Subject: Driverless pallet stackers for the supply depots

Dear design office,

The national hospital supply service is inviting tenders for driverless pallet stackers, 120 a year. They will take laden plastic pallets from the floor and set them on conveyor stands at night, when we are short of drivers. Each figure below will be measured at acceptance.

The stacker carries 1,400 kg at a load centre of 600 mm. Pallets measure 1,200 x 1,000 mm and are entered at a 1,000 mm end, through two openings 290 mm wide and 115 mm high between their runners. Stands are up to 1,400 mm high and 1,100 mm wide, and are closed down to the floor. Every pallet place has 350 mm of clear floor on both sides. Our spare forks hook on to ISO 2328 class 2A.

We need 1.1 m/s laden on the level and a laden lift of 100 mm/s. The truck may be 2,200 mm long and 1,800 mm wide, and must turn on the spot within a 3.2 m circle. People have to see over it at crossings, so its body stays below 1,750 mm while it travels. Only navigation and signals on slim supports may rise higher, to 2,650 mm. Our upper floors limit the empty truck to 1,300 kg, and their joints have steps of up to 5 mm.

It works indoors for eight-hour shifts on a 24 V system and charges itself at a dock between jobs. It must comply with ISO 3691-4. Our own fitters will service it, and they must be able to take out the drive without removing the mast or the battery.

You are steel fabricators, and we know that you have no large presses and only two fitters for each truck. Please plan for that.

Kind regards,
Head of depot equipment

---

**What the pallets and stands ask for**

A pallet 1,200 long that stops 20 mm short of the fork shanks has its centre 620 mm from them. I therefore check the load at 620, not 600. To set a pallet with 115 mm runners on a 1,400 mm stand, the fork tops must pass 1,515 mm. The worst cases are full load at full height, an empty truck braking, and a lift against the relief valve.

**Carrying the load around a closed stand**

1. *Legs outside the pallet.* A counterbalanced truck would have its front axle about 150 mm behind the fork face. The load's moment is 1,400 x 0.77 = 1,078 kg m, so a 1,300 kg truck would need its centre of mass 830 mm behind that axle. A 2,200 mm truck has no length for that. Legs under the forks would hit the closed stand. I use two outside legs, 1,320 apart inside. Their outer faces lie 784 from the middle, within the clear floor.

2. *Load between the wheels.* The bogie pins are at x = 655 and the pallet's centre is at x = 600. The payload puts 13,734 x 1,080 / 1,135 = 13.1 kN on the legs, or 6.5 kN each. With the truck's share and an off-centre load I design for 10 kN a leg.

3. *Leg section.* Each leg is a welded S355 box, 124 x 65 with 12 mm walls. Where the root gusset ends, the stress is 10,000 x 686 / 69,600 = 99 MPa. In the root's blends, where the gusset adds height on one side only, I expect about 145, against the steel's 355; the welds' fatigue is still to be worked out. Sides, top and sole run on past the arm's whole depth.

4. *Rocking bogies.* Each leg has two 80 mm wheels, 104 apart, that rock 3.8 degrees each way. They follow a step of 104 x tan 3.8° = 6.9 mm. Two bogies and one drive wheel give three main supports, and two sprung castors steady the tower.

**Turning inside 3.2 m**

5. *One steered drive wheel.* Two differential wheels under the tower would pivot the truck about their own axle and swing the leg tips round at 1.9 m radius. A single wheel steered to 90 degrees pivots it between the bogies instead, and the furthest corner stays within 1.45 m.

6. *Traction.* The motor gives 4.8 N m, which through 28:1 at 93 % is 125 N m, or 1,087 N at the 230 mm wheel. Rolling at 2 % of 2,530 kg takes 496 N. Just under 3,000 rpm, the truck runs at 1.28 m/s.

7. *Steering.* Turning the standing wheel under 9 kN takes about 0.7 x 9,000 x 0.075 / 4 = 118 N m. The servo gives 1.27 x 216 x 0.83 = 228 N m. A four-point slewing bearing carries the drive unit. A sleeve on its ring meets two noses at 95 degrees, so a fault can't wind up the cables.

**Lifting high from a low body**

8. *Two-stage mast.* A fixed mast for this lift would stand 2.2 m high on every journey. The inner mast rises 800 and 2:1 leaf chains double that. Fork tops go from 65 to 1,665 mm, and the lowered mast stands at 1,450.

9. *Two side rams.* A central ram would stand in front of the hatch to the drive wheel's screws. Two rams of 50 bore, beside the rails, leave the middle free. They lift (2 x (1,400 + 188) + 136) x 9.81 = 32.5 kN, which over 3,927 mm² is 83 bar. Friction should bring that to about 92. The lift cuts out at 105 bar and the relief valve opens at 115. A flow of 13.7 l/min raises the forks at 116 mm/s.

10. *Chains and rollers.* Each chain carries 1,588 x 9.81 / 2 = 7.8 kN against a strength of 67 kN. The rollers on the inner mast carry the most. They are 430 apart, and each takes 13,734 x 777 / 860 = 12.4 kN from the payload. They run on cold-drawn rails with 18 mm flanges, whose contact pressure is still open.

11. *Forks.* The carriage is 407 high with class 2A lips. Two bought forks carry 1,000 kg each at 600. That is 1,200 kg m, against 868 from the load at 620. A sprung flap between them reports that the pallet is home.

**Stopping, seeing and charging**

12. *Brake.* 12 N m x 28 x 0.93 / 0.115 m gives 2.7 kN, or 0.25 g on the empty truck. That takes the gears' losses as in driving. In braking they help, so it can reach 12 x 28 / 0.93 / 0.115 = 3.1 kN, or 0.28 g. A brake of 16 N m could reach 0.38 g, which is too much: with the forks below 500 the truck should tip at 0.40 g or more, but at full lift at about 0.28 g. The safety controller therefore holds travel to 0.3 m/s above 500. The energy at that speed can raise the centre of mass by only 0.3² / 19.6 = 4.6 mm, where tipping takes 3.8 % of its height. Laden and at full speed, the truck needs up to 1.28² x 2,530 / (2 x 2,700) = 0.77 m to stop, a third more than with 16 N m. The scanners' fields are set for that, and for the way it runs before the brake bites.

13. *Sensors.* The navigation laser stands on a slim tube hoop. Scanners cover the front corners and leg tips, and a safety edge runs round the front of the base. Two-channel encoders report height and steering angle.

14. *Supply.* A 25.6 V, 180 Ah battery holds 4.6 kWh, an average of 576 W over eight hours. Contacts on the front take 100 A at the dock and are dead until the dock is recognised.

15. *Moving leads.* The carriage's lead runs in an energy chain. Motor, brake and encoder leads hang in a free arch over the steering axis, clamped at both ends so that no plug is pulled.

**Making 120 a year without large presses**

- Chassis, legs, mast ties and carriage: mostly S355 plate, laser cut and welded in jigs. Holes that set axes are machined.
- Shell, side covers and brackets: sheet steel, cut, rolled and folded.
- Hood: ABS, vacuum formed over one mould and routed.
- Ram parts, pins, sheaves and roller stubs: turned. Barrels are tube bought honed, and rods are ground shaft stock.
- Steering gear and pinions: hobbed.
- Hoop: one bent steel tube.
- Head cover and grips: printed PA12, which needs no mould.
- Bought: forks, gearbox, motors, brake, slewing bearing, wheels, rollers, power pack, battery, controllers and sensors.

**Assembly for two fitters**

1. Weld and coat the chassis, masts, carriage and gantry.
2. Fit bogies, castors, leg tongues and leg scanners.
3. Build the rams and stand them between spherical seats, so that the mast's sway doesn't bend them.
4. Lower the mast with its carriage into the outer rails. Fit rod screws, sheaves and chains.
5. Slide on the forks from the carriage's ends and bolt on the backrest.
6. Fit the power electrics, hood, gantry, battery tray, battery and control plate.
7. Slide in the drive unit, then servo, angle encoder and power pack.
8. Close with skirt, covers, shell and safety edge. Fill, bleed and prove the stop circuit.

For service, the shell and the skirt's front come off and the drive unit comes out forward, after the servo and angle encoder.

**Check against the brief**

| Target | Verdict |
|---|---|
| 1,400 kg at 600 | Not fully shown yet: rams, chains and forks suffice by calculation, also at 620; the roller tracks' pressure and the welds' fatigue to be worked out, proof load to be tested |
| Pallet openings 290 x 115 | Met: forks 100 wide, lowered tops at 65 |
| Stands 1,400 high, 1,100 wide | Met: forks reach 1,665 against 1,515; legs 1,320 apart |
| 350 clear floor | Met: legs reach 284 beyond the pallet |
| ISO 2328 class 2A | Met: carriage 407 high, lips 16 x 13. Spare forks without a sensor pocket carry no tip sensor; how the truck may run with them must be settled |
| 1.1 m/s laden | Met with forks below 500: 1.28; above that, 0.3 |
| Lift 100 mm/s | Met: 116 |
| 2,200 x 1,800 | Met: 1,995 x 1,632 |
| Body 1,750, slim supports 2,650 | Met with the forks at most 500 up: 1,700, and 2,400 with the antenna. Above that the mast rises to 2,250 and the backrest to 2,550, so the travel program must lift them further only at a stand |
| 3.2 m circle | Met: 2.9 m |
| 1,300 kg empty | Met by estimate: planned at 1,000, the pieces add up to about 1,130; to be weighed |
| 5 mm steps | Met when rolling: the bogies follow 6.9. Missed from a standstill with full load: the leading wheels carry half of what the drive wheel leaves, (2,530 x 9.81 - 9,000) / 2 = 7.9 kN, and need at least 0.55 x 7.9 = 4.3 kN; the drive peaks at 2.8 |
| 24 V, eight hours | 24 V met; shift with dock pauses to be tested |
| ISO 3691-4 | Not shown yet: the safety functions' performance levels to be worked out; braking, stability and detection of people to be tested |
| Drive out with mast and battery in place | Met: it lifts 65 and comes forward over the floor plate, whose top is at 55 |
| 120 a year, no large presses, two fitters | Processes suit; assembly hours to be tested |

Weak spots, all of them still open:

- The margin between braking and tipping, 0.28 g against 0.40 with the forks low, is only calculated and must be tested. Above 500 mm it depends on the height encoder. If the truck tips sooner, the brake must be weaker and the scanners' fields longer.
- A laden truck that has stopped against a 5 mm step can't climb it from rest. With no driver there, the travel program backs it off and rolls it at the step, and I ask the buyer whether that will do at acceptance. If not, the traction motor must peak at 4,300 x 0.115 / (28 x 0.93) = 19.0 N m or more, against 12.5 now, and its controller, fuses and gearbox have to be worked out with it. The controller must then hold the motor's braking to 12 N m, since 19 could reach 0.45 g on the empty truck.
- The roller tracks run at an estimated 650 MPa of contact pressure at 12 kN, and slightly more with the load at 620, where such profiles bear 750. The carriage's weight, an off-centre load and the rollers' crown must still be added. If that passes 750, the rollers have to stand further apart.
- The leg scanner's lead passes the rocking bogie with only a few millimetres to spare. If it touches anywhere in the full swing, its clips must move.
- There are no towing eyes. A dead truck is moved with the brake's hand release, behind the shell. I ask the buyer whether pushing it will do; if not, the chassis needs eyes.

The model that follows doesn't have that stronger motor. Its release waits for the tipping test, the open sums and the buyer's answers.

design.py (build123d, millimetres) builds the pieces and their assembly, and ends with product, the parts list, where each made piece names the folder of its shop programs. Its other words: bodies: what moves as one, the first standing still; joins: how the copies of a body hold; joints: a tree, each at 0 in the pose drawn; stops: copies that meet at the end of a range; couples: gears, screws, belts and cables; rolls: how it runs on the floor; springs: their two ends; cables: drawn only; order: each copy with the way it comes from, and how far; show: about six seconds of the product at work; along: threaded on before the wire is fixed; carries: the load of its use; yearly: how many are made in a year; spec: the ratings, loads, sizes and flows of such a product; drives: what moves each axis; tools: tool points with their payload; unit: two parts of one bought reducer or screw. Part 1 of 6:

FILE: design.py
"""Driverless straddle pallet stacker: one steered drive wheel, a two-stage mast on two side rams, 1400 kg at 600 mm."""
import math
from functools import cache

from build123d import *

# x runs along the forks from the pallet's near face, y across, z up from the floor.

# Axes
DRIVE_X, DRIVE_WHEEL_D, DRIVE_WHEEL_W = -480, 230, 75
BOGIE_X, BOGIE_Z, LEG_Y, TANDEM = 655, 48, 722, 52
RAM_X, RAM_Y, RAM_STROKE = -232, 355, 800
MAST_UP = 425  # how far the inner mast stands raised; the forks stand twice as high
PAYLOAD_KG, LOAD_CENTRE = 1400, 600
SIDES = (-1, 1)

# Floor plate and bumper
FLOOR_Z, FLOOR_T, FLOOR_FRONT, FLOOR_NOSE, FLOOR_CORNER_X, FLOOR_REAR, FLOOR_R = 30, 25, -684, 446, -525, -172, 60
DECK = FLOOR_Z + FLOOR_T
DRIVE_WELL_D, CASTOR_WELL_D, CASTOR_X, CASTOR_Y, CASTOR_TRAIL, CASTOR_D = 300, 150, -440, 298, 25, 80
BUMPER_W, BUMPER_H, BUMPER_END, BUMPER_Z, BUMPER_R = 32, 34, -335, 42, 14
EDGE_RAIL_H, EDGE_RAIL_DEPTH, EDGE_RAIL_WALL, EDGE_RAIL_MOUTH = 25, 12, 2, 14

# Arms and legs
ARM_FRONT, ARM_REAR, ARM_H, ARM_WALL, ROOT_FRONT, ROOT_T = -340, -220, 110, 10, -358, 2
ARM_TOP = DECK + ARM_H
LEG_W, LEG_TOP, LEG_BOTTOM, LEG_SIDE_T, LEG_PLATE_T, LEG_END, LEG_TAPER_X, LEG_END_Z = 124, 90, 25, 12, 12, 1055, 800, 56
LEG_IN, LEG_OUT, LEG_CLEAR = LEG_Y - LEG_W // 2, LEG_Y + LEG_W // 2, LEG_W - 2 * LEG_SIDE_T
LEG_WINDOW, SOLE_END, ARM_R, ROOT_BLEND = 220, 520, 15, 25
GUSSET_L, GUSSET_R, ROOT_CAP_T, LEAD_WAY_H = 130, 220, 6, 22
TONGUE_X, TONGUE_Z, TONGUE_T, PUCK_X, PUCK_D, PUCK_H = 900, 62, 10, 1225, 84, 52
TONGUE_SCREWS_X, NOSE_SCREW_X = (925, 1030), 860
TONGUE_SHIM_T, TONGUE_SHIM_H = 2, 14
LEG_LEAD_D, LEG_LEAD_Y, LEG_CLIP_X = 5, 29, LEG_WINDOW / 2 + 8  # the scanner's lead and its clips, from the middle of the bogie
LOAD_WHEEL_D, LOAD_WHEEL_W, BOGIE_PIN_D, ROCKER_T, ROCKER_HORN, ROCKER_HORN_Z = 80, 70, 16, 10, 122, 70
AXLE_D, AXLE_PIN_D, AXLE_PIN_L, WHEEL_SPACER_T, WHEEL_PLAY, BOGIE_BUSH_D, BOGIE_BUSH_FLANGE = 20, 4, 40, 2, 0.1, 20, 2

# Mast
RAIL_W, RAIL_H, RAIL_WALL = 120, 55, 18
OUTER_X, OUTER_Y, OUTER_TOP = -240, 309, 1400  # middle of the channel, back of its web
INNER_X, INNER_Y, INNER_LENGTH = -232, 250, 1365
INNER_Z = 60 + MAST_UP
TIE_Z, TIE_T, TIE_HALF, TIE_DEPTH = INNER_Z + INNER_LENGTH, 25, 395, 126
ROLLER_D, ROLLER_W, ROLLER_BORE, STUB_D = 83.5, 25, 35, 25
STUB_SPIGOT, STUB_COLLAR, PAD_D, PAD_H, PAD_SPIGOT, PAD_SHIM = 10, 8, 44, 6.2, 20, 1.5
PAD_SOCKET, PAD_THREAD, PAD_SCREW_Z = 4.5, 14, PAD_H - 5
MAST_ROLLERS_Z, CARRIAGE_ROLLERS_Z = (INNER_Z + 48, INNER_Z + 478), (958, 1418)
LOW_TIE_Z, LOW_TIE_H, LOW_TIE_T = INNER_Z + 30, 100, 12
SHEAVE_Z, CHAIN_R, SHEAVE_W, SHEAVE_PIN_D, SHEAVE_SEAT_D = 1780, 55, 37, 25, 61.98
HEAD_Z, HEAD_GAP, HEAD_CHEEK_T, HEAD_BLOCK_T, HEAD_BLOCK_L = 1695, 44, 12, 25, 84
KEEPER_DROP, KEEPER_PITCH, KEEPER_T, KEEPER_BITE = 24, 30, 5, 4

# Rams below the rods
ROD_D, BARREL_D, BARREL_WALL, COLLAR_D, GLAND_THREAD = 40, 60, 5, 70, 56
RAM_SEAT_Z, RAM_FOOT_H, RAM_PORT_H, RAM_SPIGOT, PISTON_H, STOP_H, STOP_D = 240, 45, 22, 25, 36, 44, 47
COLLAR_LAP, COLLAR_CONE, COLLAR_RELIEF, GLAND_IN, GLAND_OUT = 10, 5, 4, 30, 22
BALL_SEAT_H, RAM_PIN_D, RAM_END_PLAY, ROD_SCREW_L, ROD_SCREW_HEAD, STAY_D = 8, 16, 0.5, 20, 24, 68
LEAD_IN, LEAD_IN_L = 0.5, 2  # 14 degrees, where a seal is pushed on or in
CUT_OUT_BAR, RELIEF_BAR = 105, 115  # the rated load asks 83 bar by its weight, and 92 with the friction of rollers, chains, seals and hoses
RAM_FOOT_Z, ROD_TOP = RAM_SEAT_Z + BALL_SEAT_H, HEAD_Z - BALL_SEAT_H
BARREL_Z, RAM_PORT_Z = RAM_FOOT_Z + RAM_FOOT_H, RAM_FOOT_Z + RAM_PORT_H
GLAND_Z = BARREL_Z + RAM_SPIGOT + PISTON_H + STOP_H + RAM_STROKE
COLLAR_H = COLLAR_LAP + COLLAR_CONE + COLLAR_RELIEF + GLAND_IN
COLLAR_Z = GLAND_Z + GLAND_IN - COLLAR_H
PISTON_Z = BARREL_Z + RAM_SPIGOT + MAST_UP
ROD_Z = PISTON_Z + PISTON_H + STOP_H
ROD_SCREW_SINK = HEAD_BLOCK_T + BALL_SEAT_H + RAM_END_PLAY - ROD_SCREW_L
ANCHOR_LUG_Z, CHAIN_LUG_Z, LUG_T, ANCHOR_STUD, ANCHOR_PIN_Z, ANCHOR_END_R = 1130, 1145, 25, 100, 27, 7.5
ANCHOR_RISE, ANCHOR_WASHER_T, ANCHOR_NUT_H, SPLIT_PIN_D, SPLIT_PIN_Z = 34, 2.5, 10.8, 3.2, 6 - ANCHOR_STUD
LUG_GUSSET_Y, LUG_GUSSET_L, LUG_GUSSET_H, LUG_GUSSET_T, LUG_GUSSET_SKEW = 314, 100, 80, 10, 9
ANCHOR_HEAD = ANCHOR_PIN_Z + ANCHOR_END_R

# Carriage (ISO 2328 class 2A: 407 high, lips 16 x 13 at 20 degrees, notches 16 wide, 76 above the underside of the forks), forks and backrest
FORK_FACE, FORK_T, FORK_W, FORK_L, FORK_Y, FORK_TIP, HEEL_R = -20, 40, 100, 1150, 260, 26, 15
FORK_Z = 25 + 2 * MAST_UP
CARRIAGE_H, CARRIAGE_HALF, CARRIAGE_T, LIP_T, LIP_H, LIP_ANGLE = 407, 325, 25, 16, 13, 20
CARRIAGE_Z, CARRIAGE_X = FORK_Z + 76, FORK_FACE - FORK_T - CARRIAGE_T
UPRIGHT_Y, UPRIGHT_T, UPRIGHT_Z, UPRIGHT_TOP, CROSS_TIE_Z = 191, 20, 915, 1465, 1200
BACKREST_W, BACKREST_T, BACKREST_R, BACKREST_TOP = 50, 10, 90, 1800
BACKREST_BOLTS_Z, BACKREST_BARS_Z = (1072, 1279), (1475, 1557)
FEELER_X, FEELER_Z, FEELER_SWING, FEELER_T, FEELER_ROD_D, FEELER_LUG_Y, FEELER_LUG_T = -40, 1025, 14, 4, 10, 60, 10
FEELER_SPRING_Z, FEELER_SWITCH_Z, FEELER_BUSH_D, FEELER_BEND_R, PALLET_X = 968, 938, 14, 8, 0

# Tower
TOWER_FRONT, TOWER_HALF, TOWER_R, TOWER_REAR = -645, 420, 110, -180
SKIRT_GAP, SKIRT_T, SKIRT_TOP = 3, 10, 448
SKIRT_FRONT_T, SKIRT_SEAM_X, SKIRT_SEAM, SKIRT_SCREWS_Z = 6, -525, 2, (110, 280)  # the front unscrews for service
SKIRT_FRONT, SKIRT_HALF = TOWER_FRONT + SKIRT_GAP, TOWER_HALF - SKIRT_GAP
INSIDE_HALF = SKIRT_HALF - SKIRT_T
BULKHEAD_T = 15
BULKHEAD_X = OUTER_X - RAIL_W // 2 - BULKHEAD_T
SHELL_T, SHELL_Z, SHELL_REAR_Z, SHELL_TOP, SHELL_REAR_TOP, SHELL_FLANGE_Y = 1.5, 380, 438, 1248, 1266, 388
SHELL_FLANGE_Z, SHELL_KNEE = 500, -525
SHELL_PEG_Y, SHELL_PEG_Z, SHELL_PEG_D, SHELL_PEG_OUT, SHELL_POST_D, GRIP_SCREW_U, GRIP_DEPTH, GRIP_WALL = 402, 540, 10, 6, 20, 38, 20, 2.5
LENS_Y, LENS_Z, LENS_END, LENS_END_Z, LENS_R, LENS_T, LENS_LAP = 245, 1175, -400, 1225, 15, 3, 12
GRIP_X, GRIP_Z, GRIP_L, GRIP_H, GRIP_SLANT = -402, 1000, 112, 46, 15
COVER_T, COVER_TOP, COVER_RETURN, COVER_SCREWS_Z, COVER_LUG = 2, 1380, 14, (486, 796, 1120), (25, 30, 20)
COVER_SCREW_X = BULKHEAD_X + BULKHEAD_T + COVER_LUG[0] / 2
CHARGER_Z, CHARGER_W, CHARGER_H, CHARGER_DEPTH, CHARGER_BASE, CHARGER_GAP, STRIP_PITCH = 348, 270, 112, 56, 34, 16, 44
PENDANT_Z, PENDANT_TURN = 122, 20
SCANNER_X, SCANNER_Y, SCANNER_TURN, SCANNER_W = -600, 478, 45, 62
REFLECTOR_X, REFLECTOR_Z, FRONT_CAMERA_Z = -266, 240, 1212
CHEEK_Y, CHEEK_T, CASTOR_SHELF_Z, CASTOR_SHELF_T = 205, 20, 175, 12
RIB_Y, RIB_T, RIB_FRONT, RIB_Z, SHELF_Z, SHELF_T = 325, 10, -545, 830, 880, 8
TRAY_FRONT, TRAY_REAR, TRAY_PLAY, TRAY_SCREWS_X, TRAY_SCREW_Y, LEDGE_W, LEDGE_H = -540, -334, 4, (-500, -390), 301, 30, 20
HATCH_W, HATCH_H, HATCH_Z, HATCH_LAP, HATCH_T = 140, 130, 138, 18, 2
ISOLATOR_X, CHARGE_SOCKET_X, SKIRT_UNITS_Z, KNOB_D = -410, -485, 320, 44  # on the far side

# Hood: its rim rises toward the mast
HOOD_FRONT, HOOD_Z, HOOD_TILT, HOOD_L, HOOD_HALF, HOOD_R, HOOD_WALL = -654, 1235, 6, 338, 428, 118, 3.1
CONSOLE_SLOPE, CONSOLE_Z, CONSOLE_KNEE, RIM_RISE, RIM_TOP = 24, 1422, -428, 18, 1462
SCREEN_DOWN, SCREEN_W, SCREEN_H, BUTTON_DOWN, BUTTONS_Y, KEY_Y, BUTTON_D = 122, 250, 110, 125, (-260, -200, 200, 260), -230, 22
STOP_X, STOP_Z = -432, 1380
HOOD_PLACE = Pos(HOOD_FRONT, 0, HOOD_Z) * Rot(0, -HOOD_TILT, 0)
CONSOLE = Pos(CONSOLE_KNEE, 0, CONSOLE_Z) * Rot(0, -CONSOLE_SLOPE, 0)  # the sloping deck, from its upper edge

# Gantry
PAD_T, BASE_T, BRIDGE_FRONT, BRIDGE_REAR, BRIDGE_HALF, BASE_LIP = 6, 10, -424, -346, 376, 60
SEAT_TOP = CONSOLE_Z - HOOD_WALL
BASE_Z = SEAT_TOP + PAD_T
ARCH_T, ARCH_SHOULDER, ARCH_FLAT, ARCH_TOP, WEB_X, WEB_T = 8, 1510, 195, 1560, -384, 4
POST_X, POST_Y, POST_W, POST_DEPTH, POST_WALL, POST_R, HOOP_TOP, HOOP_R = -388, 150, 45, 60, 4, 6, 2272, 75
DUCT_X, GANTRY_SCREW_X, GANTRY_SCREW_PITCH, HOOD_SCREW_X, HOOD_SCREW_DOWN, HOOP_HOLE_Y, HOOP_HOLE_D = -369, -398, 80, -385, 90, 30, 22
HEAD_FRONT, HEAD_HALF, HEAD_BOTTOM, HEAD_R, HEAD_T, HEAD_WALL = -580, 70, 2196, 40, 6, 3
LASER_X, LASER_D, BEACON_X, BEACON_D, SPOT_X, SPOT_Y, ANTENNA_X, ANTENNA_Y = -535, 84, -497, 68, -612, 20, -476, 36
POST_CAMERA_Z, SOUNDER_Z, SOUNDER_W, SOUNDER_H = 2158, 1470, 150, 26

# Drive unit
MODULE, GEAR_TEETH, PINION_TEETH, GEAR_W, BACKLASH = 2.5, 108, 20, 22, 0.2
STEER_Y = MODULE * (GEAR_TEETH + PINION_TEETH) / 2
GEAR_Z, SLEW_BORE, SLEW_D, SLEW_H, SLEW_STEP, SLEW_INNER_PCD, SLEW_OUTER_PCD = 290, 160, 260, 29, 3, 182, 240
SLEW_Z = GEAR_Z + GEAR_W
DRIVE_PLATE_Z, DRIVE_PLATE_T, DRIVE_PLATE_L, DRIVE_SCREWS_X, NOSE_D = SLEW_Z + SLEW_H, 25, 296, (-130, -68, 68), 56
MOTOR_Z, MOTOR_D, MOTOR_H, MOTOR_PCD, BRAKE_H, BRAKE_PCD = SLEW_Z + 5, 125, 250, 142, 55, 104
LAYSHAFT_Y, HELICAL_RATIO, BEVEL_RATIO, GEARHEAD_RATIO = 70, 4, 7, 40
WHEEL_PCD, PINION_BORE, ENCODER_SHAFT = 80, 20, 10
STEER_STOP, STOP_SLEEVE_D, STOP_SLEEVE_H, STOP_NOSE_W, STOP_NOSE_R = 95, 17.4, 25, 14, 83

# Supply and controls
BATTERY_X, BATTERY_L, BATTERY_W, BATTERY_H = -440, 190, 520, 300
PANEL_T, PANEL_Z, PANEL_TOP, PANEL_HALF, EAR_L, EAR_Z = 4, 850, 1230, 335, 60, 1166
PANEL_SCREWS_Z, DEVICE_Z, COMPUTER_Y, SWITCH_Y, BOARD_Y, CONVERTER_Y, SAFETY_Y = (875, 1130), 1025, 235, 120, 15, -100, -225
PACK_X, PACK_Y, PACK_Z, PACK_PITCH, ELBOW_LEAN, HOSE_R, HOSE_Z = -445, -300, 560, 146, 30, 100, 390
TRACTION_AT, STEERING_AT, PUMP_AT = (225, 560), (90, 560), (-88, 560)
FUSE_AT, FUSE_BOX_AT, MAIN_AT, CHARGE_AT = (346, 770), (134, 800), (-62, 800), (-130, 800)
DUCT_WIDTH, DUCT_WALL, DUCT_LIP, PLATE_DUCTS_Z, RISER_Y, BASE_DUCT_Z = 50, 2, 10, (877, 1175), -188, 433
CLEAT_AXIS, CLEAT_H, CLEAT_SCREW, POWER_D = 16, 24, 12, 11
DRAW_WIRE_X, DRAW_WIRE_Y, LIMITS_AT = -205, 115, ((-115, 140), (-228, 850))
LOOP_Y, LOOP_Z, LOOP_FRONT, LOOP_X, LOOP_BOTTOM, LOOP_BRACKET_Z, LOOP_END_H = -100, 1110, -250, -135, 560, 1046, 30
CLIP_T, BRACKET_T, BRACKET_FLANGE, DOCK_BRACKET_W, DOCK_LEADS_Y, DOCK_CLEAT_Z = 2, 4, 36, 56, (-122, -142), 770
MOTOR_LEAD_D, SIGNAL_LEAD_D, CLAMP_W, CLAMP_L, CLAMP_H, CLAMP_AXIS, CLAMP_PITCH = 18, 6, 38, 24, 36, 20, 28
MOTOR_LEAD_Y, BRAKE_LEAD_Y, TACHO_LEAD_Y, MOTOR_CLAMP_Z, MOTOR_CLIP_Z, MOTOR_BRACKET_W = -81, -85, -76, 634, 662, 40  # on the steering head
HANGER_Y, HANGER_T, HANGER_BEND_R, HANGER_CLAMP_Z, HANGER_CLIP_Z, HANGER_LEADS_X = 280, 6, 8, 582, 558, (-508, -517)  # on the chassis
GLANDS_AT = ((-454, 95), (-386, 100))
BOARD_W, BOARD_H, LAMP_BOARD_W, LAMP_BOARD_H, BOARD_T, BOARD_INSET, STANDOFF_H = 100, 130, 40, 56, 1.6, 5, 10

PITCH = {3: 0.5, 4: 0.7, 5: 0.8, 6: 1, 8: 1.25, 10: 1.5, 12: 1.75, 16: 2}
CLEARANCE = {3: 3.4, 4: 4.5, 5: 5.5, 6: 6.6, 8: 9, 10: 11, 12: 13.5, 16: 17.5}
PORT_D, PORT_PITCH = 16.66, 1.337  # G3/8
FRONT, REAR, NEAR, FAR, DOWN, UP = (-1, 0, 0), (1, 0, 0), (0, -1, 0), (0, 1, 0), (0, 0, -1), (0, 0, 1)


# Sketch and placing helpers
def outline(*corners):
    """A face through corners (u, v) or (u, v, radius)."""
    points, edges, ends = [Vector(c[0], c[1]) for c in corners], [], []
    for k, (corner, p) in enumerate(zip(corners, points)):
        radius = corner[2] if len(corner) > 2 else 0
        a, b = (points[k - 1] - p).normalized(), (points[(k + 1) % len(points)] - p).normalized()
        half = math.radians(a.get_angle(b)) / 2
        run = radius / math.tan(half) if radius else 0
        ends.append((p + a * run, p + (a + b).normalized() * (radius / math.sin(half) - radius) if radius else None, p + b * run))
    for (start, middle, end), following in zip(ends, ends[1:] + ends[:1]):
        if middle is not None:
            edges.append(Edge.make_three_point_arc(start, middle, end))
        if (following[0] - end).length > 1e-6:
            edges.append(Edge.make_line(end, following[0]))
    face = Face(Wire(edges))
    return face if face.normal_at().Z > 0 else -face


def both_v(*half):
    """The corners of an outline that is symmetric about its u axis."""
    return [*half, *[(c[0], -c[1], *c[2:]) for c in half[::-1]]]


def both_u(*half):
    """The corners of an outline that is symmetric about its v axis."""
    return [*half, *[(-c[0], *c[1:]) for c in half[::-1]]]


def strip(thickness, *corners):
    """The section of a bent sheet that lies to the left of a line through (u, v, inside radius)."""
    points, near, far = [Vector(c[0], c[1]) for c in corners], [], []
    for k, (corner, p) in enumerate(zip(corners, points)):
        before = (p - points[k - 1] if k else points[1] - p).normalized()
        after = (points[k + 1] - p).normalized() if k < len(points) - 1 else before
        left = Vector(-before.Y - after.Y, before.X + after.X) * (thickness / (1 + before.dot(after)))
        radii = (corner[2] + thickness, corner[2])[::1 if before.cross(after).Z > 0 else -1] if len(corner) > 2 else (0, 0)
        near.append((p.X, p.Y, radii[0]))
        far.append((p.X + left.X, p.Y + left.Y, radii[1]))
    return outline(*near, *far[::-1])


def box(x0, x1, y0, y1, z0, z1, mode=Mode.ADD):
    """A block between two corners, in the part that is being built."""
    return add(Solid.make_box(x1 - x0, y1 - y0, z1 - z0, Plane((x0, y0, z0))), mode=mode)


def rod(d, length, at=(0, 0, 0), way=(0, 0, 1), mode=Mode.ADD):
    """A cylinder from a point along a direction, in the part that is being built."""
    return add(Solid.make_cylinder(d / 2, length, Plane(at, z_dir=way)), mode=mode)


def bore(d, depth, *places, way=(0, 0, 1)):
    """Holes from each of the places along a direction."""
    return add([Solid.make_cylinder(d / 2, depth, Plane(at, z_dir=way)) for at in places], mode=Mode.SUBTRACT)


def tapped(d, depth, *places, way=(0, 0, 1)):
    """Blind threads: the thread at its major diameter, then the tap drill's run-out and point."""
    core, extra = d - PITCH[d], 3 * PITCH[d]
    hole = Solid.revolve(Plane.XZ * outline((0, 0), (d / 2, 0), (d / 2, depth), (core / 2, depth), (core / 2, depth + extra), (0, depth + extra + 0.3 * core)), 360, Axis.Z)
    return add([Plane(at, z_dir=way) * hole for at in places], mode=Mode.SUBTRACT)


def pin_holes(d, depth, *places, way=(0, 0, 1)):
    """Blind holes that end in the drill's point."""
    hole = Solid.revolve(Plane.XZ * outline((0, 0), (d / 2, 0), (d / 2, depth), (0, depth + 0.3 * d)), 360, Axis.Z)
    return add([Plane(at, z_dir=way) * hole for at in places], mode=Mode.SUBTRACT)


def turned(*corners):
    """Revolves the profile (radius, height) in the part that is being built."""
    return add(Solid.revolve(Plane.XZ * outline(*corners), 360, Axis.Z))


def circle(pcd, count, start=0, z=0):
    return [(pcd / 2 * math.cos(a), pcd / 2 * math.sin(a), z) for a in (math.radians(start + 360 * k / count) for k in range(count))]


def grid(du, dv, z=0):
    return [(u * du / 2, v * dv / 2, z) for u in SIDES for v in SIDES]


def lengthwise(y, thickness):
    """Places a plate drawn in (x, z) so that its middle plane lies at y."""
    return Plane.XZ.offset(-y - thickness / 2).location


def crosswise(x):
    """Places a plate drawn in (y, z) with its front face at x."""
    return Plane.YZ.offset(x).location


def facing(at, way, across=None):
    """Places a piece at a point with its z axis along a direction."""
    return Plane(at, x_dir=across, z_dir=way).location


# Chassis
FLOOR_EDGE = ((FLOOR_FRONT, FLOOR_NOSE, FLOOR_R), (FLOOR_CORNER_X, LEG_OUT, FLOOR_R))
ARM_LENGTH, ARM_X = LEG_IN - OUTER_Y, (ARM_FRONT + ARM_REAR) / 2
ARM_Y = OUTER_Y + ARM_LENGTH / 2
ROOT_SCREW_X, ROOT_SCREW_PITCH = ARM_X - 38, (LEG_Y - ARM_Y) / 2
ROOT_SCREWS_Y = [ARM_Y + k * ROOT_SCREW_PITCH for k in range(3)]
SCANNERS = [Pos(SCANNER_X, s * SCANNER_Y, DECK) * Rot(0, 0, -s * SCANNER_TURN) for s in SIDES]  # each looks along its own -x
SCANNER_FEET = [(SCANNER_W / 2 + 21, s * 18, 0) for s in SIDES]
DRAW_WIRE = Pos(DRAW_WIRE_X - 25, DRAW_WIRE_Y, DECK)
DRAW_WIRE_FEET = [(0, s * 42, 0) for s in SIDES]
DRAW_WIRE_CABLE_Z = DECK + 20
LEG_SEAM = LEG_TOP - LEG_PLATE_T


def bumper_fixings():
    """Places on the floor plate's edge, with z pointing outward."""
    nose, corner = Vector(*FLOOR_EDGE[0][:2], BUMPER_Z), Vector(*FLOOR_EDGE[1][:2], BUMPER_Z)
    slant = (corner - nose).cross(Vector(DOWN)).normalized()
    half = [((FLOOR_FRONT, 0.75 * FLOOR_NOSE, BUMPER_Z), FRONT), (nose + (corner - nose) * 0.2, slant), (nose + (corner - nose) * 0.8, slant), ((ROOT_FRONT - 60, LEG_OUT, BUMPER_Z), FAR)]
    flip = lambda v, s: Vector(Vector(v).X, s * Vector(v).Y, Vector(v).Z)
    return [Plane((FLOOR_FRONT, 0, BUMPER_Z), z_dir=FRONT), *[Plane(flip(at, s), z_dir=flip(way, s)) for at, way in half for s in SIDES]]


@cache
def make_floor_plate():
    with BuildPart() as part:
        with BuildSketch():
            add(outline(*both_v(*FLOOR_EDGE, (ROOT_FRONT, LEG_OUT), (ROOT_FRONT, LEG_OUT - LEG_SIDE_T), (ARM_FRONT, LEG_OUT - LEG_SIDE_T),
                                (ARM_FRONT, LEG_IN), (ARM_REAR, LEG_IN), (ARM_REAR, OUTER_Y + 50, 15), (FLOOR_REAR, OUTER_Y + 15, 15))))
            with Locations((DRIVE_X, 0)):
                Circle(DRIVE_WELL_D / 2, mode=Mode.SUBTRACT)
            with Locations(*[(CASTOR_X, s * CASTOR_Y) for s in SIDES]):
                Circle(CASTOR_WELL_D / 2, mode=Mode.SUBTRACT)
        extrude(amount=FLOOR_T)
        feet = [(place * Pos(at)).position for place in SCANNERS for at in SCANNER_FEET] + [(DRAW_WIRE * Pos(at)).position for at in DRAW_WIRE_FEET]
        tapped(6, 12, *[(p.X, p.Y, FLOOR_T) for p in feet], way=DOWN)
        for plane in bumper_fixings():
            tapped(6, 14, plane.origin - Vector(0, 0, FLOOR_Z), way=-plane.z_dir)
    return part.part


# Hole patterns of what hangs on the bulkhead: place, thread, holes
BULKHEAD_UNITS = {"traction": (TRACTION_AT, 6, grid(124, 164)), "pump": (PUMP_AT, 6, grid(124, 164)), "steering": (STEERING_AT, 5, grid(90, 136)),
                  "fuse": (FUSE_AT, 5, [(s * 30, 0, 0) for s in SIDES]), "fuse box": (FUSE_BOX_AT, 5, grid(60, 110)),
                  "main": (MAIN_AT, 5, [(0, s * 48, 0) for s in SIDES]), "charge": (CHARGE_AT, 5, [(0, s * 48, 0) for s in SIDES]),
                  "pack": ((PACK_Y, PACK_Z), 8, grid(PACK_PITCH, 60))}
HATCH_SCREWS = grid(HATCH_W + HATCH_LAP, HATCH_H - HATCH_LAP)
LOOP_BRACKET_SCREWS = [(LOOP_Y + s * 16, LOOP_BRACKET_Z + 28) for s in SIDES]

# Wiring ducts: length, depth, and the middle and width of each gap where leads leave
DUCTS = {"plate": (620, 60, ((SAFETY_Y, 124), (CONVERTER_Y, 56), (BOARD_Y, 100), (SWITCH_Y, 56), (COMPUTER_Y, 96))),
         "tray": (140, 80, ((0, 60),)),
         "riser": (440, 80, ((-190, 70), (-90, 50), (0, 40), (90, 60), (185, 80))),
         "base": (440, 60, ((-148, 110), (20, 100), (150, 100)))}
DUCT_SCREWS = {name: [(s * 0.4 * length, 0, 0) for s in SIDES] for name, (length, _, _) in DUCTS.items()}
PANEL_X = RIB_FRONT - PANEL_T
PLATE_DUCTS = [facing((PANEL_X, 0, z), FRONT, FAR) for z in PLATE_DUCTS_Z]
TRAY_DUCT = facing((TRAY_FRONT + DUCTS["tray"][0] / 2, RISER_Y, SHELF_Z - SHELF_T), DOWN, REAR)
RISER_DUCT = facing((BULKHEAD_X, RISER_Y, BASE_DUCT_Z + DUCTS["riser"][0] / 2 - 8), FRONT, UP)
BASE_DUCT = facing((BULKHEAD_X, RISER_Y + (DUCTS["base"][0] + DUCT_WIDTH) / 2 + 3, BASE_DUCT_Z), FRONT, FAR)

# Cleats of the heavy leads; each stands on its screw
ISOLATOR_LEADS_Y, BATTERY_LEADS_X = (FUSE_AT[0], FUSE_AT[0] - 28), (ISOLATOR_X, BATTERY_X - 10, CHARGE_SOCKET_X)
BULKHEAD_CLEATS = [facing((BULKHEAD_X, y + s * CLEAT_SCREW, z), FRONT, (0, -s, 0)) for y, s, z in zip(ISOLATOR_LEADS_Y, (1, -1), (600, 690))]
RIB_CLEATS = [facing((x + CLEAT_SCREW, RIB_Y + RIB_T / 2, SHELF_Z + 45), FAR, FRONT) for x in BATTERY_LEADS_X]


def spots(place, holes):
    """Where the holes of a placed piece lie."""
    return [(place * Pos(at)).position for at in holes]


@cache
def make_bulkhead():
    """The back of the tower and the tie of the outer mast"""
    with BuildPart() as part:
        with BuildSketch():
            add(outline(*both_u((OUTER_Y, DECK), (OUTER_Y, ARM_TOP), (INSIDE_HALF, ARM_TOP), (INSIDE_HALF, SKIRT_TOP + 2), (SKIRT_HALF, SKIRT_TOP + 2),
                                (SKIRT_HALF, COVER_TOP - 2, 5), (OUTER_Y + 25, COVER_TOP - 2), (OUTER_Y, OUTER_TOP))))
            with Locations(*[(s * (RAM_Y + 5), z) for s in SIDES for z in (ANCHOR_LUG_Z - 42, ANCHOR_LUG_Z + LUG_T + 42)]):
                RectangleRounded(52, 80, 8, mode=Mode.SUBTRACT)  # spanner room at the chain anchors, over their whole take-up
            with Locations(*[(s * RAM_Y, RAM_PORT_Z) for s in SIDES]):
                Circle(18, mode=Mode.SUBTRACT)
            with Locations((0, HATCH_Z)):
                RectangleRounded(HATCH_W, HATCH_H, 20, mode=Mode.SUBTRACT)  # to the wheel's screws and the lower mast switch
            with Locations((DRAW_WIRE_Y, DRAW_WIRE_CABLE_Z), (LOOP_Y, LOOP_Z)):
                Circle(8, mode=Mode.SUBTRACT)
        extrude(amount=BULKHEAD_T)
        for (y, z), thread, holes in BULKHEAD_UNITS.values():
            bore(thread, BULKHEAD_T, *[(y - u, z + v, 0) for u, v, _ in holes])
        fixings = spots(RISER_DUCT, DUCT_SCREWS["riser"]) + spots(BASE_DUCT, DUCT_SCREWS["base"]) + [place.position for place in BULKHEAD_CLEATS]
        bore(4, BULKHEAD_T, *[(p.Y, p.Z, 0) for p in fixings])
        bore(5, BULKHEAD_T, *[(u, HATCH_Z + v, 0) for u, v, _ in HATCH_SCREWS], *[(y, z, 0) for y, z in LOOP_BRACKET_SCREWS])
        bore(12, BULKHEAD_T, *[(y, z, 0) for y, z in LIMITS_AT])
        bore(SHELL_PEG_D, BULKHEAD_T, *[(s * SHELL_PEG_Y, SHELL_PEG_Z, 0) for s in SIDES])
    return part.part


@cache
def make_hatch_cover():
    """With the wheel steered across, its screws face the hatch, and it drops through its well"""
    with BuildPart() as part:
        with BuildSketch():
            RectangleRounded(HATCH_W + 2 * HATCH_LAP, HATCH_H + HATCH_LAP, 8)
        extrude(amount=HATCH_T)
        bore(CLEARANCE[5], HATCH_T, *HATCH_SCREWS)
    return part.part


def tower_wall(gap, thickness, rear, *flange):
    """The plan of a wall that runs round the tower at a gap inside its outline."""
    front, half, radius = TOWER_FRONT + gap, TOWER_HALF - gap, TOWER_R - gap - thickness
    side = [(rear, half, 2), (rear, flange[0])] if flange else [(rear, half)]
    return strip(thickness, *both_v(*side[::-1], (front, half, radius)))


CHARGER_SCREWS = grid(CHARGER_W - 36, CHARGER_H - 36)
CHARGER_PLUGS = [((u, 36, 0), DOWN, d) for u, d in ((60, 18), (90, 18), (-80, 12))]  # plus, minus, dock sensor
SKIRT_UNIT_SCREWS = [(s * 26, s * 26, 0) for s in SIDES]
ISOLATOR, CHARGE_SOCKET = (facing((x, INSIDE_HALF, SKIRT_UNITS_Z), NEAR, REAR) for x in (ISOLATOR_X, CHARGE_SOCKET_X))
PENDANT = Pos(TOWER_FRONT + TOWER_R, TOWER_R - TOWER_HALF, PENDANT_Z) * Rot(0, 0, PENDANT_TURN) * facing((SKIRT_GAP - TOWER_R, 0, 0), FRONT, UP)
SKIRT_SCREWS = [(SKIRT_FRONT, s * CHEEK_Y, z) for s in SIDES for z in SKIRT_SCREWS_Z]


def rolled_skirt():
    with BuildPart() as part:
        extrude(Pos(0, 0, DECK + SKIRT_SEAM) * tower_wall(SKIRT_GAP, SKIRT_FRONT_T, SKIRT_SEAM_X - SKIRT_SEAM), SKIRT_TOP - DECK - SKIRT_SEAM)
        bore(CLEARANCE[8], SKIRT_FRONT_T, *SKIRT_SCREWS, way=REAR)
        bore(8, SKIRT_FRONT_T, *[(SKIRT_FRONT, -u, CHARGER_Z + v) for u, v, _ in CHARGER_SCREWS], way=REAR)
        bore(22, SKIRT_FRONT_T, *[(SKIRT_FRONT, -u, CHARGER_Z + v) for (u, v, _), _, _ in CHARGER_PLUGS], way=REAR)
    return part.part


@cache
def make_skirt():
    """Screwed to the cheeks. With it off, the power pack, the steering servo, the angle encoder and the whole drive unit come out forward."""
    with BuildPart() as part:
        add(rolled_skirt())
        bore(16, SKIRT_FRONT_T + 1, PENDANT.position, way=-Plane(PENDANT).z_dir)
    return part.part


def skirt_side(*units):
    """Welded to floor plate and bulkhead. The leg scanner's lead passes the notch under the root cover"""
    way, over_way = ROOT_FRONT + ROOT_T, DECK + LEAD_WAY_H
    with BuildPart() as part:
        extrude(outline((SKIRT_SEAM_X, DECK), (way, DECK), (way, over_way), (ARM_FRONT, over_way), (ARM_FRONT, ARM_TOP), (TOWER_REAR, ARM_TOP), (TOWER_REAR, SKIRT_TOP), (SKIRT_SEAM_X, SKIRT_TOP)), SKIRT_T)
        bore(16, SKIRT_T, *[(x, z, 0) for x, z in GLANDS_AT])
        for x in units:
            bore(KNOB_D + 1, SKIRT_T, (x, SKIRT_UNITS_Z, 0))
            bore(CLEARANCE[5], SKIRT_T, *[(x + u, SKIRT_UNITS_Z + v, 0) for u, v, _ in SKIRT_UNIT_SCREWS])
    return part.part


@cache
def make_skirt_side():
    return skirt_side(ISOLATOR_X, CHARGE_SOCKET_X)


@cache
def make_near_skirt_side():
    return skirt_side()


@cache
def make_arm():
    """Box section along y, from the outer rail to the leg."""
    with BuildPart() as part:
        with BuildSketch(Plane.XZ):
            RectangleRounded(ARM_REAR - ARM_FRONT, ARM_H, ARM_R)
            RectangleRounded(ARM_REAR - ARM_FRONT - 2 * ARM_WALL, ARM_H - 2 * ARM_WALL, ARM_R - ARM_WALL, mode=Mode.SUBTRACT)
        extrude(amount=ARM_LENGTH / 2, both=True)
        bore(6, ARM_WALL, *[(ROOT_SCREW_X - ARM_X, k * ROOT_SCREW_PITCH, ARM_H / 2) for k in (-1, 0, 1)], way=DOWN)
    return part.part


KEEPER_SCREWS = [(s * KEEPER_PITCH / 2, -KEEPER_DROP, 0) for s in SIDES]
BOGIE_KEEPER_SHIFT = (SHEAVE_PIN_D - BOGIE_PIN_D) / 2  # the sheaves' keeper serves the bogie pins too


def leg_side(*root, keeper=()):
    with BuildPart() as part:
        extrude(outline(*root, (LEG_TAPER_X, LEG_BOTTOM, 200), (LEG_END, LEG_END_Z, 4), (LEG_END, LEG_TOP, 4)), LEG_SIDE_T)
        bore(BOGIE_PIN_D, LEG_SIDE_T, (BOGIE_X, BOGIE_Z, 0))
        bore(CLEARANCE[5], LEG_SIDE_T, *[(x, TONGUE_Z + TONGUE_T / 2, 0) for x in TONGUE_SCREWS_X])
        for u, v, _ in keeper:
            bore(6, LEG_SIDE_T, (BOGIE_X + u, BOGIE_Z - v - BOGIE_KEEPER_SHIFT, 0))
    return part.part


@cache
def make_outer_leg_side():
    return leg_side((ARM_REAR, LEG_TOP, ROOT_BLEND), (ARM_REAR, ARM_TOP + ROOT_T, 10), (ROOT_FRONT, ARM_TOP + ROOT_T, 5), (ROOT_FRONT, LEG_BOTTOM))


@cache
def make_inner_leg_side():
    """Its root closes the arm and runs out in a gusset"""
    return leg_side((ARM_REAR + GUSSET_L, LEG_TOP, GUSSET_R), (ARM_REAR, ARM_TOP, ARM_R), (ARM_FRONT, ARM_TOP, ARM_R), (ARM_FRONT, LEG_BOTTOM), keeper=KEEPER_SCREWS)


def leg_plate(start, end):
    """Lies between the sides."""
    with BuildPart() as part:
        box(start, end, -LEG_CLEAR / 2, LEG_CLEAR / 2, 0, LEG_PLATE_T)
    return part.part


def clip_threads(x):
    """Under the plate that is being built, one on each side, so that it serves either leg"""
    tapped(4, 6, *[(x, s * (LEG_LEAD_Y - clip_offset(LEG_LEAD_D)), 0) for s in SIDES])


@cache
def make_leg_top():
    with BuildPart() as part:
        add(leg_plate(ARM_FRONT, BOGIE_X - LEG_WINDOW / 2))
        clip_threads(BOGIE_X - LEG_CLIP_X)
    return part.part


@cache
def make_leg_nose():
    """The screw on its top plugs a thread by which the leg is lashed down in transport."""
    with BuildPart() as part:
        add(leg_plate(BOGIE_X + LEG_WINDOW / 2, LEG_END - 4))
        bore(8, LEG_PLATE_T, (NOSE_SCREW_X, 0, 0))
        clip_threads(BOGIE_X + LEG_CLIP_X)
    return part.part


@cache
def make_leg_sole():
    return leg_plate(ARM_FRONT, SOLE_END)


@cache
def make_root_cap():
    """Stands on the leg's top and carries the arm's box on to the outer side."""
    half, inside = (ARM_REAR - ARM_FRONT) / 2, ARM_R - ROOT_CAP_T
    with BuildPart() as part:
        extrude(Plane.XZ * strip(ROOT_CAP_T, *both_u((half, LEG_TOP), (half, ARM_TOP, inside))), LEG_CLEAR / 2, both=True)
        bore(6, ROOT_CAP_T, (ROOT_SCREW_X - ARM_X, 0, ARM_TOP), way=DOWN)
    return part.part


CONDUIT_D, CONDUIT_WALL, CONDUIT_L, CONDUIT_Z = 12, 1, 130, 80
CONDUIT_Y = (LEG_CLEAR - CONDUIT_D) / 2


@cache
def make_conduit():
    """Keeps the leg scanner's lead off the load wheels; its bore passes the lead's 9 mm plug"""
    with BuildPart() as part:
        rod(CONDUIT_D, CONDUIT_L)
        bore(CONDUIT_D - 2 * CONDUIT_WALL, CONDUIT_L, (0, 0, 0))
    return part.part


PUCK_SCREWS = [(s * 25, 0, 0) for s in SIDES]


@cache
def make_leg_tongue():
    """Slides into the welded leg with 2 to spare on each side."""
    half = LEG_CLEAR / 2 - TONGUE_SHIM_T
    with BuildPart() as part:
        extrude(outline(*both_v((TONGUE_X, half, 3), (LEG_END + 40, half, 200), (PUCK_X + PUCK_D / 2 + 12, PUCK_D / 2 + 1, 40))), TONGUE_T)
        bore(CLEARANCE[5], TONGUE_T, *[(PUCK_X + u, v, 0) for u, v, _ in PUCK_SCREWS])
        for s in SIDES:
            tapped(5, 14, *[(x, s * half, TONGUE_T / 2) for x in TONGUE_SCREWS_X], way=(0, -s, 0))
    return part.part


@cache
def make_tongue_shim():
    """Cut in thicknesses of 1 to 3; the one that fills the gap beside the tongue is picked at assembly"""
    first, last = TONGUE_SCREWS_X
    with BuildPart() as part:
        with BuildSketch():
            with Locations(((first + last) / 2, 0)):
                RectangleRounded(last - first + 40, TONGUE_SHIM_H, 3)
        extrude(amount=TONGUE_SHIM_T)
        bore(CLEARANCE[6], TONGUE_SHIM_T, *[(x, 0, 0) for x in TONGUE_SCREWS_X])
    return part.part


@cache
def make_root_cover():
    """Folded over the front of an arm and the open end of its leg."""
    first, last = TOWER_HALF + 2, LEG_OUT - LEG_SIDE_T - 1
    with BuildPart() as part:
        extrude(Plane.XZ.offset(-last) * strip(ROOT_T, (ARM_X - 18, ARM_TOP + ROOT_T), (ROOT_FRONT, ARM_TOP + ROOT_T, 3), (ROOT_FRONT, DECK + 2)), last - first)
        bore(CLEARANCE[6], ROOT_T, *[(ROOT_SCREW_X, y, ARM_TOP) for y in ROOT_SCREWS_Y])
    return part.part


@cache
def make_near_root_cover():
    with BuildPart() as part:
        add(mirror(make_root_cover(), Plane.XZ, mode=Mode.PRIVATE))
    return part.part


DRIVE_SCREWS = [(x, s * CHEEK_Y, 0) for s in SIDES for x in DRIVE_SCREWS_X]


@cache
def make_cheek():
    """Carries the drive plate and the skirt's front"""
    front = SKIRT_FRONT + SKIRT_FRONT_T
    with BuildPart() as part:
        with BuildSketch():
            add(outline((front, DECK), (BULKHEAD_X, DECK), (BULKHEAD_X, DRIVE_PLATE_Z), (front, DRIVE_PLATE_Z)))
            with Locations((BULKHEAD_X - 50, 240)):
                Circle(22, mode=Mode.SUBTRACT)
        extrude(amount=CHEEK_T)
        tapped(12, 24, *[(DRIVE_X + u, DRIVE_PLATE_Z, CHEEK_T / 2) for u, v, _ in DRIVE_SCREWS if v > 0], way=NEAR)
        tapped(8, 16, *[(front, z, CHEEK_T / 2) for z in SKIRT_SCREWS_Z], way=REAR)
    return part.part


SHELF_WAY, CASTOR_SCREWS, CASTOR_PLATE_T = (-356, 378), grid(80, 60), 6


@cache
def make_castor_shelf():
    with BuildPart() as part:
        with BuildSketch():
            add(outline((CASTOR_X - 55, CHEEK_Y + CHEEK_T / 2), (BULKHEAD_X, CHEEK_Y + CHEEK_T / 2), (BULKHEAD_X, INSIDE_HALF), (CASTOR_X - 55, INSIDE_HALF)))
            with Locations(SHELF_WAY):
                Circle(20, mode=Mode.SUBTRACT)
        extrude(amount=CASTOR_SHELF_T)
        bore(10, CASTOR_SHELF_T, *[(CASTOR_X + u, CASTOR_Y + v, 0) for u, v, _ in CASTOR_SCREWS])
    return part.part


HOOD_SCREWS = [place for s in SIDES for place in (Pos(HOOD_SCREW_X, s * RIB_Y, CONSOLE_Z), CONSOLE * Pos(-HOOD_SCREW_DOWN, s * RIB_Y, 0))]
BAY_HALF, TRAY_Z = RIB_Y - RIB_T / 2, SHELF_Z - SHELF_T


@cache
def make_tower_rib():
    """A wall of the battery bay; its top carries the hood"""
    slope = math.tan(math.radians(CONSOLE_SLOPE))
    knee = CONSOLE_KNEE + HOOD_WALL * math.tan(math.radians(CONSOLE_SLOPE / 2))
    with BuildPart() as part:
        with BuildSketch():
            add(outline((RIB_FRONT, RIB_Z, 5), (BULKHEAD_X, RIB_Z), (BULKHEAD_X, HOOD_Z + 15), (BRIDGE_REAR - 8, HOOD_Z + 40, 10), (BRIDGE_REAR - 8, SEAT_TOP, 5),
                        (knee, SEAT_TOP, 50), (RIB_FRONT, SEAT_TOP - (knee - RIB_FRONT) * slope, 5)))
            with Locations((BATTERY_X, 1070)):
                RectangleRounded(110, 230, 25, mode=Mode.SUBTRACT)
        extrude(amount=RIB_T)
        bore(4, RIB_T, *[(place.position.X, place.position.Z, 0) for place in RIB_CLEATS])
        tapped(5, 12, *[(RIB_FRONT, z, RIB_T / 2) for z in PANEL_SCREWS_Z], way=REAR)
        for place in HOOD_SCREWS[:2]:
            seat = Plane(place).offset(-HOOD_WALL)
            tapped(5, 12, (seat.origin.X, seat.origin.Z, RIB_T / 2), way=(-seat.z_dir.X, -seat.z_dir.Z, 0))
    return part.part


@cache
def make_tray_ledge():
    """Welded along the inside of a rib; z = 0 is its underside"""
    with BuildPart() as part:
        box(TRAY_FRONT, TRAY_REAR, BAY_HALF - LEDGE_W, BAY_HALF, 0, LEDGE_H)
        bore(8, LEDGE_H, *[(x, TRAY_SCREW_Y, 0) for x in TRAY_SCREWS_X])
    return part.part


SHELL_POST_L = TOWER_HALF - SHELL_T - GRIP_DEPTH - RIB_Y - RIB_T / 2


@cache
def make_shell_post():
    """Stands out from a rib to the back of a grip, and takes the screw that locks the shell"""
    with BuildPart() as part:
        rod(SHELL_POST_D, SHELL_POST_L)
        tapped(6, 14, (0, 0, SHELL_POST_L), way=DOWN)
    return part.part


GANTRY_SCREWS = [(GANTRY_SCREW_X, s * POST_Y + k * GANTRY_SCREW_PITCH / 2, 0) for s in SIDES for k in SIDES]


@cache
def make_gantry_seat():
    with BuildPart() as part:
        with BuildSketch():
            add(outline(*both_v((BRIDGE_FRONT + 8, RIB_Y - RIB_T / 2), (BRIDGE_REAR - 8, RIB_Y - RIB_T / 2))))
            with Locations(*[(DUCT_X + 9, s * POST_Y) for s in SIDES]):
                RectangleRounded(40, 40, 6, mode=Mode.SUBTRACT)
        extrude(amount=RIB_T)
        bore(CLEARANCE[8], RIB_T, *GANTRY_SCREWS)
    return part.part


@cache
def make_cover_lug():
    with BuildPart() as part:
        Box(*COVER_LUG)
        Hole(6 / 2)
    return part.part


def clip_offset(d):
    """From the screw of a P-clip to the middle of its cable."""
    return d / 2 + 7


BATTERY_FEET = grid(80, 160)
TRAY_SCREWS = [(x, s * TRAY_SCREW_Y, 0) for s in SIDES for x in TRAY_SCREWS_X]
DOCK_BRACKET_Y, HANGER_FRONT, HANGER_REAR = sum(DOCK_LEADS_Y) / 2, min(HANGER_LEADS_X) - 16, DRIVE_X + CLAMP_W / 2 + 2
DOCK_BRACKET_SCREWS = [(TRAY_FRONT + BRACKET_FLANGE - 12, DOCK_BRACKET_Y + s * 16, TRAY_Z) for s in SIDES]
HANGER_SCREWS = [(x, HANGER_Y - BRACKET_FLANGE + 12, TRAY_Z) for x in (HANGER_FRONT + 12, HANGER_REAR - 12)]
DOCK_CLEATS = [facing((TRAY_FRONT + BRACKET_T, y + s * CLEAT_SCREW, DOCK_CLEAT_Z), REAR, (0, -s, 0)) for y, s in zip(DOCK_LEADS_Y, (1, -1))]

# Both ends of the leads' loop to the steering head: a clamp for the motor's lead, and clips for those of brake and encoder
CLAMP_SCREWS = [(s * CLAMP_PITCH / 2, 0, 0) for s in SIDES]
MOTOR_BRACKET_X = -CLAMP_AXIS - BRACKET_T
MOTOR_CLAMP, HANGER_CLAMP = facing((DRIVE_X - CLAMP_AXIS, MOTOR_LEAD_Y, MOTOR_CLAMP_Z), REAR, FAR), facing((DRIVE_X, HANGER_Y, HANGER_CLAMP_Z), NEAR, REAR)
MOTOR_CLIPS = [facing((DRIVE_X + MOTOR_BRACKET_X, y + s * clip_offset(SIGNAL_LEAD_D), MOTOR_CLIP_Z), FRONT, (0, -s, 0)) for y, s in zip((BRAKE_LEAD_Y, TACHO_LEAD_Y), SIDES)]
HANGER_CLIPS = [facing((x - s * clip_offset(SIGNAL_LEAD_D), HANGER_Y, HANGER_CLIP_Z), NEAR, (s, 0, 0)) for x, s in zip(HANGER_LEADS_X, SIDES)]
MOTOR_BRACKET_SCREWS = [(MOTOR_LEAD_Y, MOTOR_Z + MOTOR_H - down) for down in (45, 80)]

@cache
def make_battery_tray():
    """Slides in on the ledges, 4 clear of each rib; its rear corners lead in, and its slots take up the weldment's error"""
    half = BAY_HALF - TRAY_PLAY
    with BuildPart() as part:
        with BuildSketch(Plane.XY.offset(TRAY_Z)):
            add(outline(*both_v((TRAY_FRONT, half, 4), (TRAY_REAR - 30, half, 20), (TRAY_REAR, half - 12, 4))))
            with Locations(*TRAY_SCREWS):
                SlotOverall(14, CLEARANCE[8], rotation=90, mode=Mode.SUBTRACT)
        extrude(amount=SHELF_T)
        bore(CLEARANCE[8], SHELF_T, *[(BATTERY_X + u, v, TRAY_Z) for u, v, _ in BATTERY_FEET])
        bore(6, SHELF_T, *DOCK_BRACKET_SCREWS, *HANGER_SCREWS)
        bore(4, SHELF_T, *spots(TRAY_DUCT, DUCT_SCREWS["tray"]))
    return part.part


@cache
def make_battery_guide():
    """Leads the battery in along the tray; its hook is the end stop"""
    side, stop = BATTERY_W / 2 + 1, BATTERY_X + BATTERY_L / 2
    with BuildPart() as part:
        extrude(outline((TRAY_FRONT + 4, side + 20), (TRAY_FRONT + 4, side + 12), (TRAY_FRONT + 40, side, 30), (stop, side, 3), (stop, side - 40), (TRAY_REAR, side - 40), (TRAY_REAR, side + 20)), RIB_T)
    return part.part


@cache
def make_cable_bracket():
    """Hangs under the battery tray and holds the dock's two leads"""
    with BuildPart() as part:
        section = strip(BRACKET_T, (TRAY_FRONT + BRACKET_FLANGE, TRAY_Z), (TRAY_FRONT, TRAY_Z, BRACKET_T), (TRAY_FRONT, DOCK_CLEAT_Z - 10))
        extrude(Plane.XZ.offset(-DOCK_BRACKET_Y) * section, DOCK_BRACKET_W / 2, both=True)
        bore(CLEARANCE[6], BRACKET_T, *DOCK_BRACKET_SCREWS, way=DOWN)
        bore(4, BRACKET_T, *[place.position for place in DOCK_CLEATS], way=FRONT)
    return part.part


@cache
def make_lead_hanger():
    """Hangs under the battery tray and holds the fixed end of the steering head's leads"""
    back = HANGER_Y + HANGER_T
    with BuildPart() as part:
        section = strip(HANGER_T, (back, HANGER_CLIP_Z - 10), (back, TRAY_Z, HANGER_BEND_R), (HANGER_Y - BRACKET_FLANGE, TRAY_Z))
        extrude(Plane.YZ.offset(HANGER_FRONT) * section, HANGER_REAR - HANGER_FRONT)
        bore(CLEARANCE[6], HANGER_T, *HANGER_SCREWS, way=DOWN)
        bore(4, HANGER_T, *spots(HANGER_CLAMP, CLAMP_SCREWS), *[place.position for place in HANGER_CLIPS], way=FAR)
    return part.part


@cache
def make_motor_bracket():
    """Stands on the motor's terminal box and holds the turning end of those leads, so that no plug is bent or pulled"""
    low, top = MOTOR_BRACKET_SCREWS[1][1] - 12, MOTOR_CLIP_Z + 10
    with BuildPart() as part:
        slab(MOTOR_BRACKET_W, top - low, 5, 0, BRACKET_T, (MOTOR_LEAD_Y, (low + top) / 2))
        bore(CLEARANCE[5], BRACKET_T, *[(y, z, 0) for y, z in MOTOR_BRACKET_SCREWS])
        bore(4, BRACKET_T, *[(p.Y, p.Z, 0) for p in spots(MOTOR_CLAMP, CLAMP_SCREWS) + [place.position for place in MOTOR_CLIPS]])
    return part.part


LOOP_END_SCREWS = [(0, s * 21, 0) for s in SIDES]


@cache
def make_loop_bracket():
    """Holds the fixed end of the carriage's energy chain"""
    back = BULKHEAD_X + BULKHEAD_T
    with BuildPart() as part:
        section = strip(BRACKET_T, (back, LOOP_BRACKET_Z + 40), (back, LOOP_BRACKET_Z, BRACKET_T), (LOOP_FRONT + 16, LOOP_BRACKET_Z))
        extrude(Plane.XZ.offset(-LOOP_Y) * section, 30, both=True)
        bore(CLEARANCE[5], BRACKET_T, *[(back, y, z) for y, z in LOOP_BRACKET_SCREWS], way=REAR)
        bore(18, BRACKET_T, (LOOP_FRONT, LOOP_Y, LOOP_BRACKET_Z))
        bore(4, BRACKET_T, *[(LOOP_FRONT, LOOP_Y + v, LOOP_BRACKET_Z) for _, v, _ in LOOP_END_SCREWS])
    return part.part


# Bogies
BOGIES = [Pos(BOGIE_X, s * LEG_Y, BOGIE_Z) for s in SIDES]
AXLE_DROP = BOGIE_Z - LOAD_WHEEL_D / 2
ROCKER_Y = LOAD_WHEEL_W / 2 + WHEEL_SPACER_T + WHEEL_PLAY + ROCKER_T / 2  # leaves the bushes' flanges 0.9 clear of each leg side
ROCKER_TOP, ROCKER_BOTTOM = ROCKER_HORN_Z - BOGIE_Z - 4, -AXLE_DROP - 18
HORN_R, HORN_ANGLE = math.hypot(ROCKER_HORN, ROCKER_HORN_Z - BOGIE_Z), math.atan2(ROCKER_HORN_Z - BOGIE_Z, ROCKER_HORN)
BOGIE_SWING = round(math.degrees(math.asin((LEG_SEAM - BOGIE_Z) / HORN_R) - HORN_ANGLE), 2)


@cache
def make_rocker():
    """Bushed on the bogie pin. Its horns meet the top of the leg at the ends of its swing"""
    horn = ROCKER_HORN_Z - BOGIE_Z
    with BuildPart() as part:
        extrude(outline(*both_u((TANDEM + 22, ROCKER_BOTTOM, 15), (ROCKER_HORN, horn - 14, 4), (ROCKER_HORN, horn), (ROCKER_HORN - 12, horn), (ROCKER_HORN - 24, ROCKER_TOP, 4))), ROCKER_T)
        bore(BOGIE_BUSH_D, ROCKER_T, (0, 0, 0))
        bore(AXLE_D, ROCKER_T, *[(s * TANDEM, -AXLE_DROP, 0) for s in SIDES])
        bore(AXLE_PIN_D, ROCKER_TOP - ROCKER_BOTTOM, *[(s * TANDEM, ROCKER_BOTTOM, ROCKER_T / 2) for s in SIDES], way=FAR)
    return part.part


@cache
def make_wheel_axle():
    """g6: it slides through both rockers, two spacers and two 6204 bearings, and comes out when its spring pins are driven out"""
    r, end = (AXLE_D - 0.02) / 2, ROCKER_Y + ROCKER_T / 2 + 1
    with BuildPart() as part:
        turned(*both_v((0, end), (r - 1, end), (r, end - 1)))
        bore(AXLE_PIN_D, AXLE_D, *[(0, -AXLE_D / 2, s * ROCKER_Y) for s in SIDES], way=FAR)
    return part.part


KEEPER_SLOT = (-0.2, KEEPER_T + 0.3)


def kept_pin(d, grip):
    """A headless pin, in the part that is being built. z = 0 is the face that its keeper is screwed to; the keeper lies in the slot."""
    r = (d - 0.04) / 2
    turned((0, -grip), (r - 1, -grip), (r, 1 - grip), (r, KEEPER_T + 4), (r - 1, KEEPER_T + 5), (0, KEEPER_T + 5))
    box(-r, r, -r - 1, KEEPER_BITE - d / 2, *KEEPER_SLOT, Mode.SUBTRACT)


@cache
def make_bogie_pin():
    """Hardened and ground. Its keeper locks it to the inner side alone, so it can't turn in the leg, and the leg's width doesn't matter."""
    with BuildPart() as part:
        kept_pin(BOGIE_PIN_D, LEG_W + 1)
    return part.part


# Mast
# 12 kN on a roller gives 650 MPa on the track, where such profiles bear 750, and tilts the flange 0.2 degrees, which the roller's crown takes up
def rail(length):
    """Cold-drawn mast profile, 84 +0.3 between its flanges; it stands on z = 0, with the back of its web at y = 0 and its flanges toward +y."""
    with BuildPart() as part:
        extrude(outline(*both_u((RAIL_W / 2, 0), (RAIL_W / 2, RAIL_H), (RAIL_W / 2 - RAIL_WALL, RAIL_H), (RAIL_W / 2 - RAIL_WALL, RAIL_WALL))), length)
    return part.part


@cache
def make_outer_rail():
    return rail(OUTER_TOP - DECK)


@cache
def make_inner_rail(side=-1):
    """The rollers stand off its middle, toward the outer rail."""
    with BuildPart() as part:
        add(rail(INNER_LENGTH))
        bore(STUB_D, RAIL_WALL, *[(side * (INNER_X - OUTER_X), 0, z - INNER_Z) for z in MAST_ROLLERS_Z], way=FAR)
    return part.part


@cache
def make_far_inner_rail():
    with BuildPart() as part:
        add(mirror(make_inner_rail(), Plane.YZ, mode=Mode.PRIVATE))
    return part.part


@cache
def make_top_tie():
    with BuildPart() as part:
        with BuildSketch():
            RectangleRounded(TIE_DEPTH, 2 * TIE_HALF, 12)
            with Locations(*[(0, s * RAM_Y) for s in SIDES]):
                Circle(ROD_SCREW_HEAD / 2 + 2, mode=Mode.SUBTRACT)  # the rod screws go in through these
        extrude(amount=TIE_T)
    return part.part


@cache
def make_low_tie():
    with BuildPart() as part:
        with BuildSketch():
            Rectangle(2 * (INNER_Y - RAIL_H), LOW_TIE_H, align=(Align.CENTER, Align.MIN))
        extrude(amount=LOW_TIE_T)
    return part.part
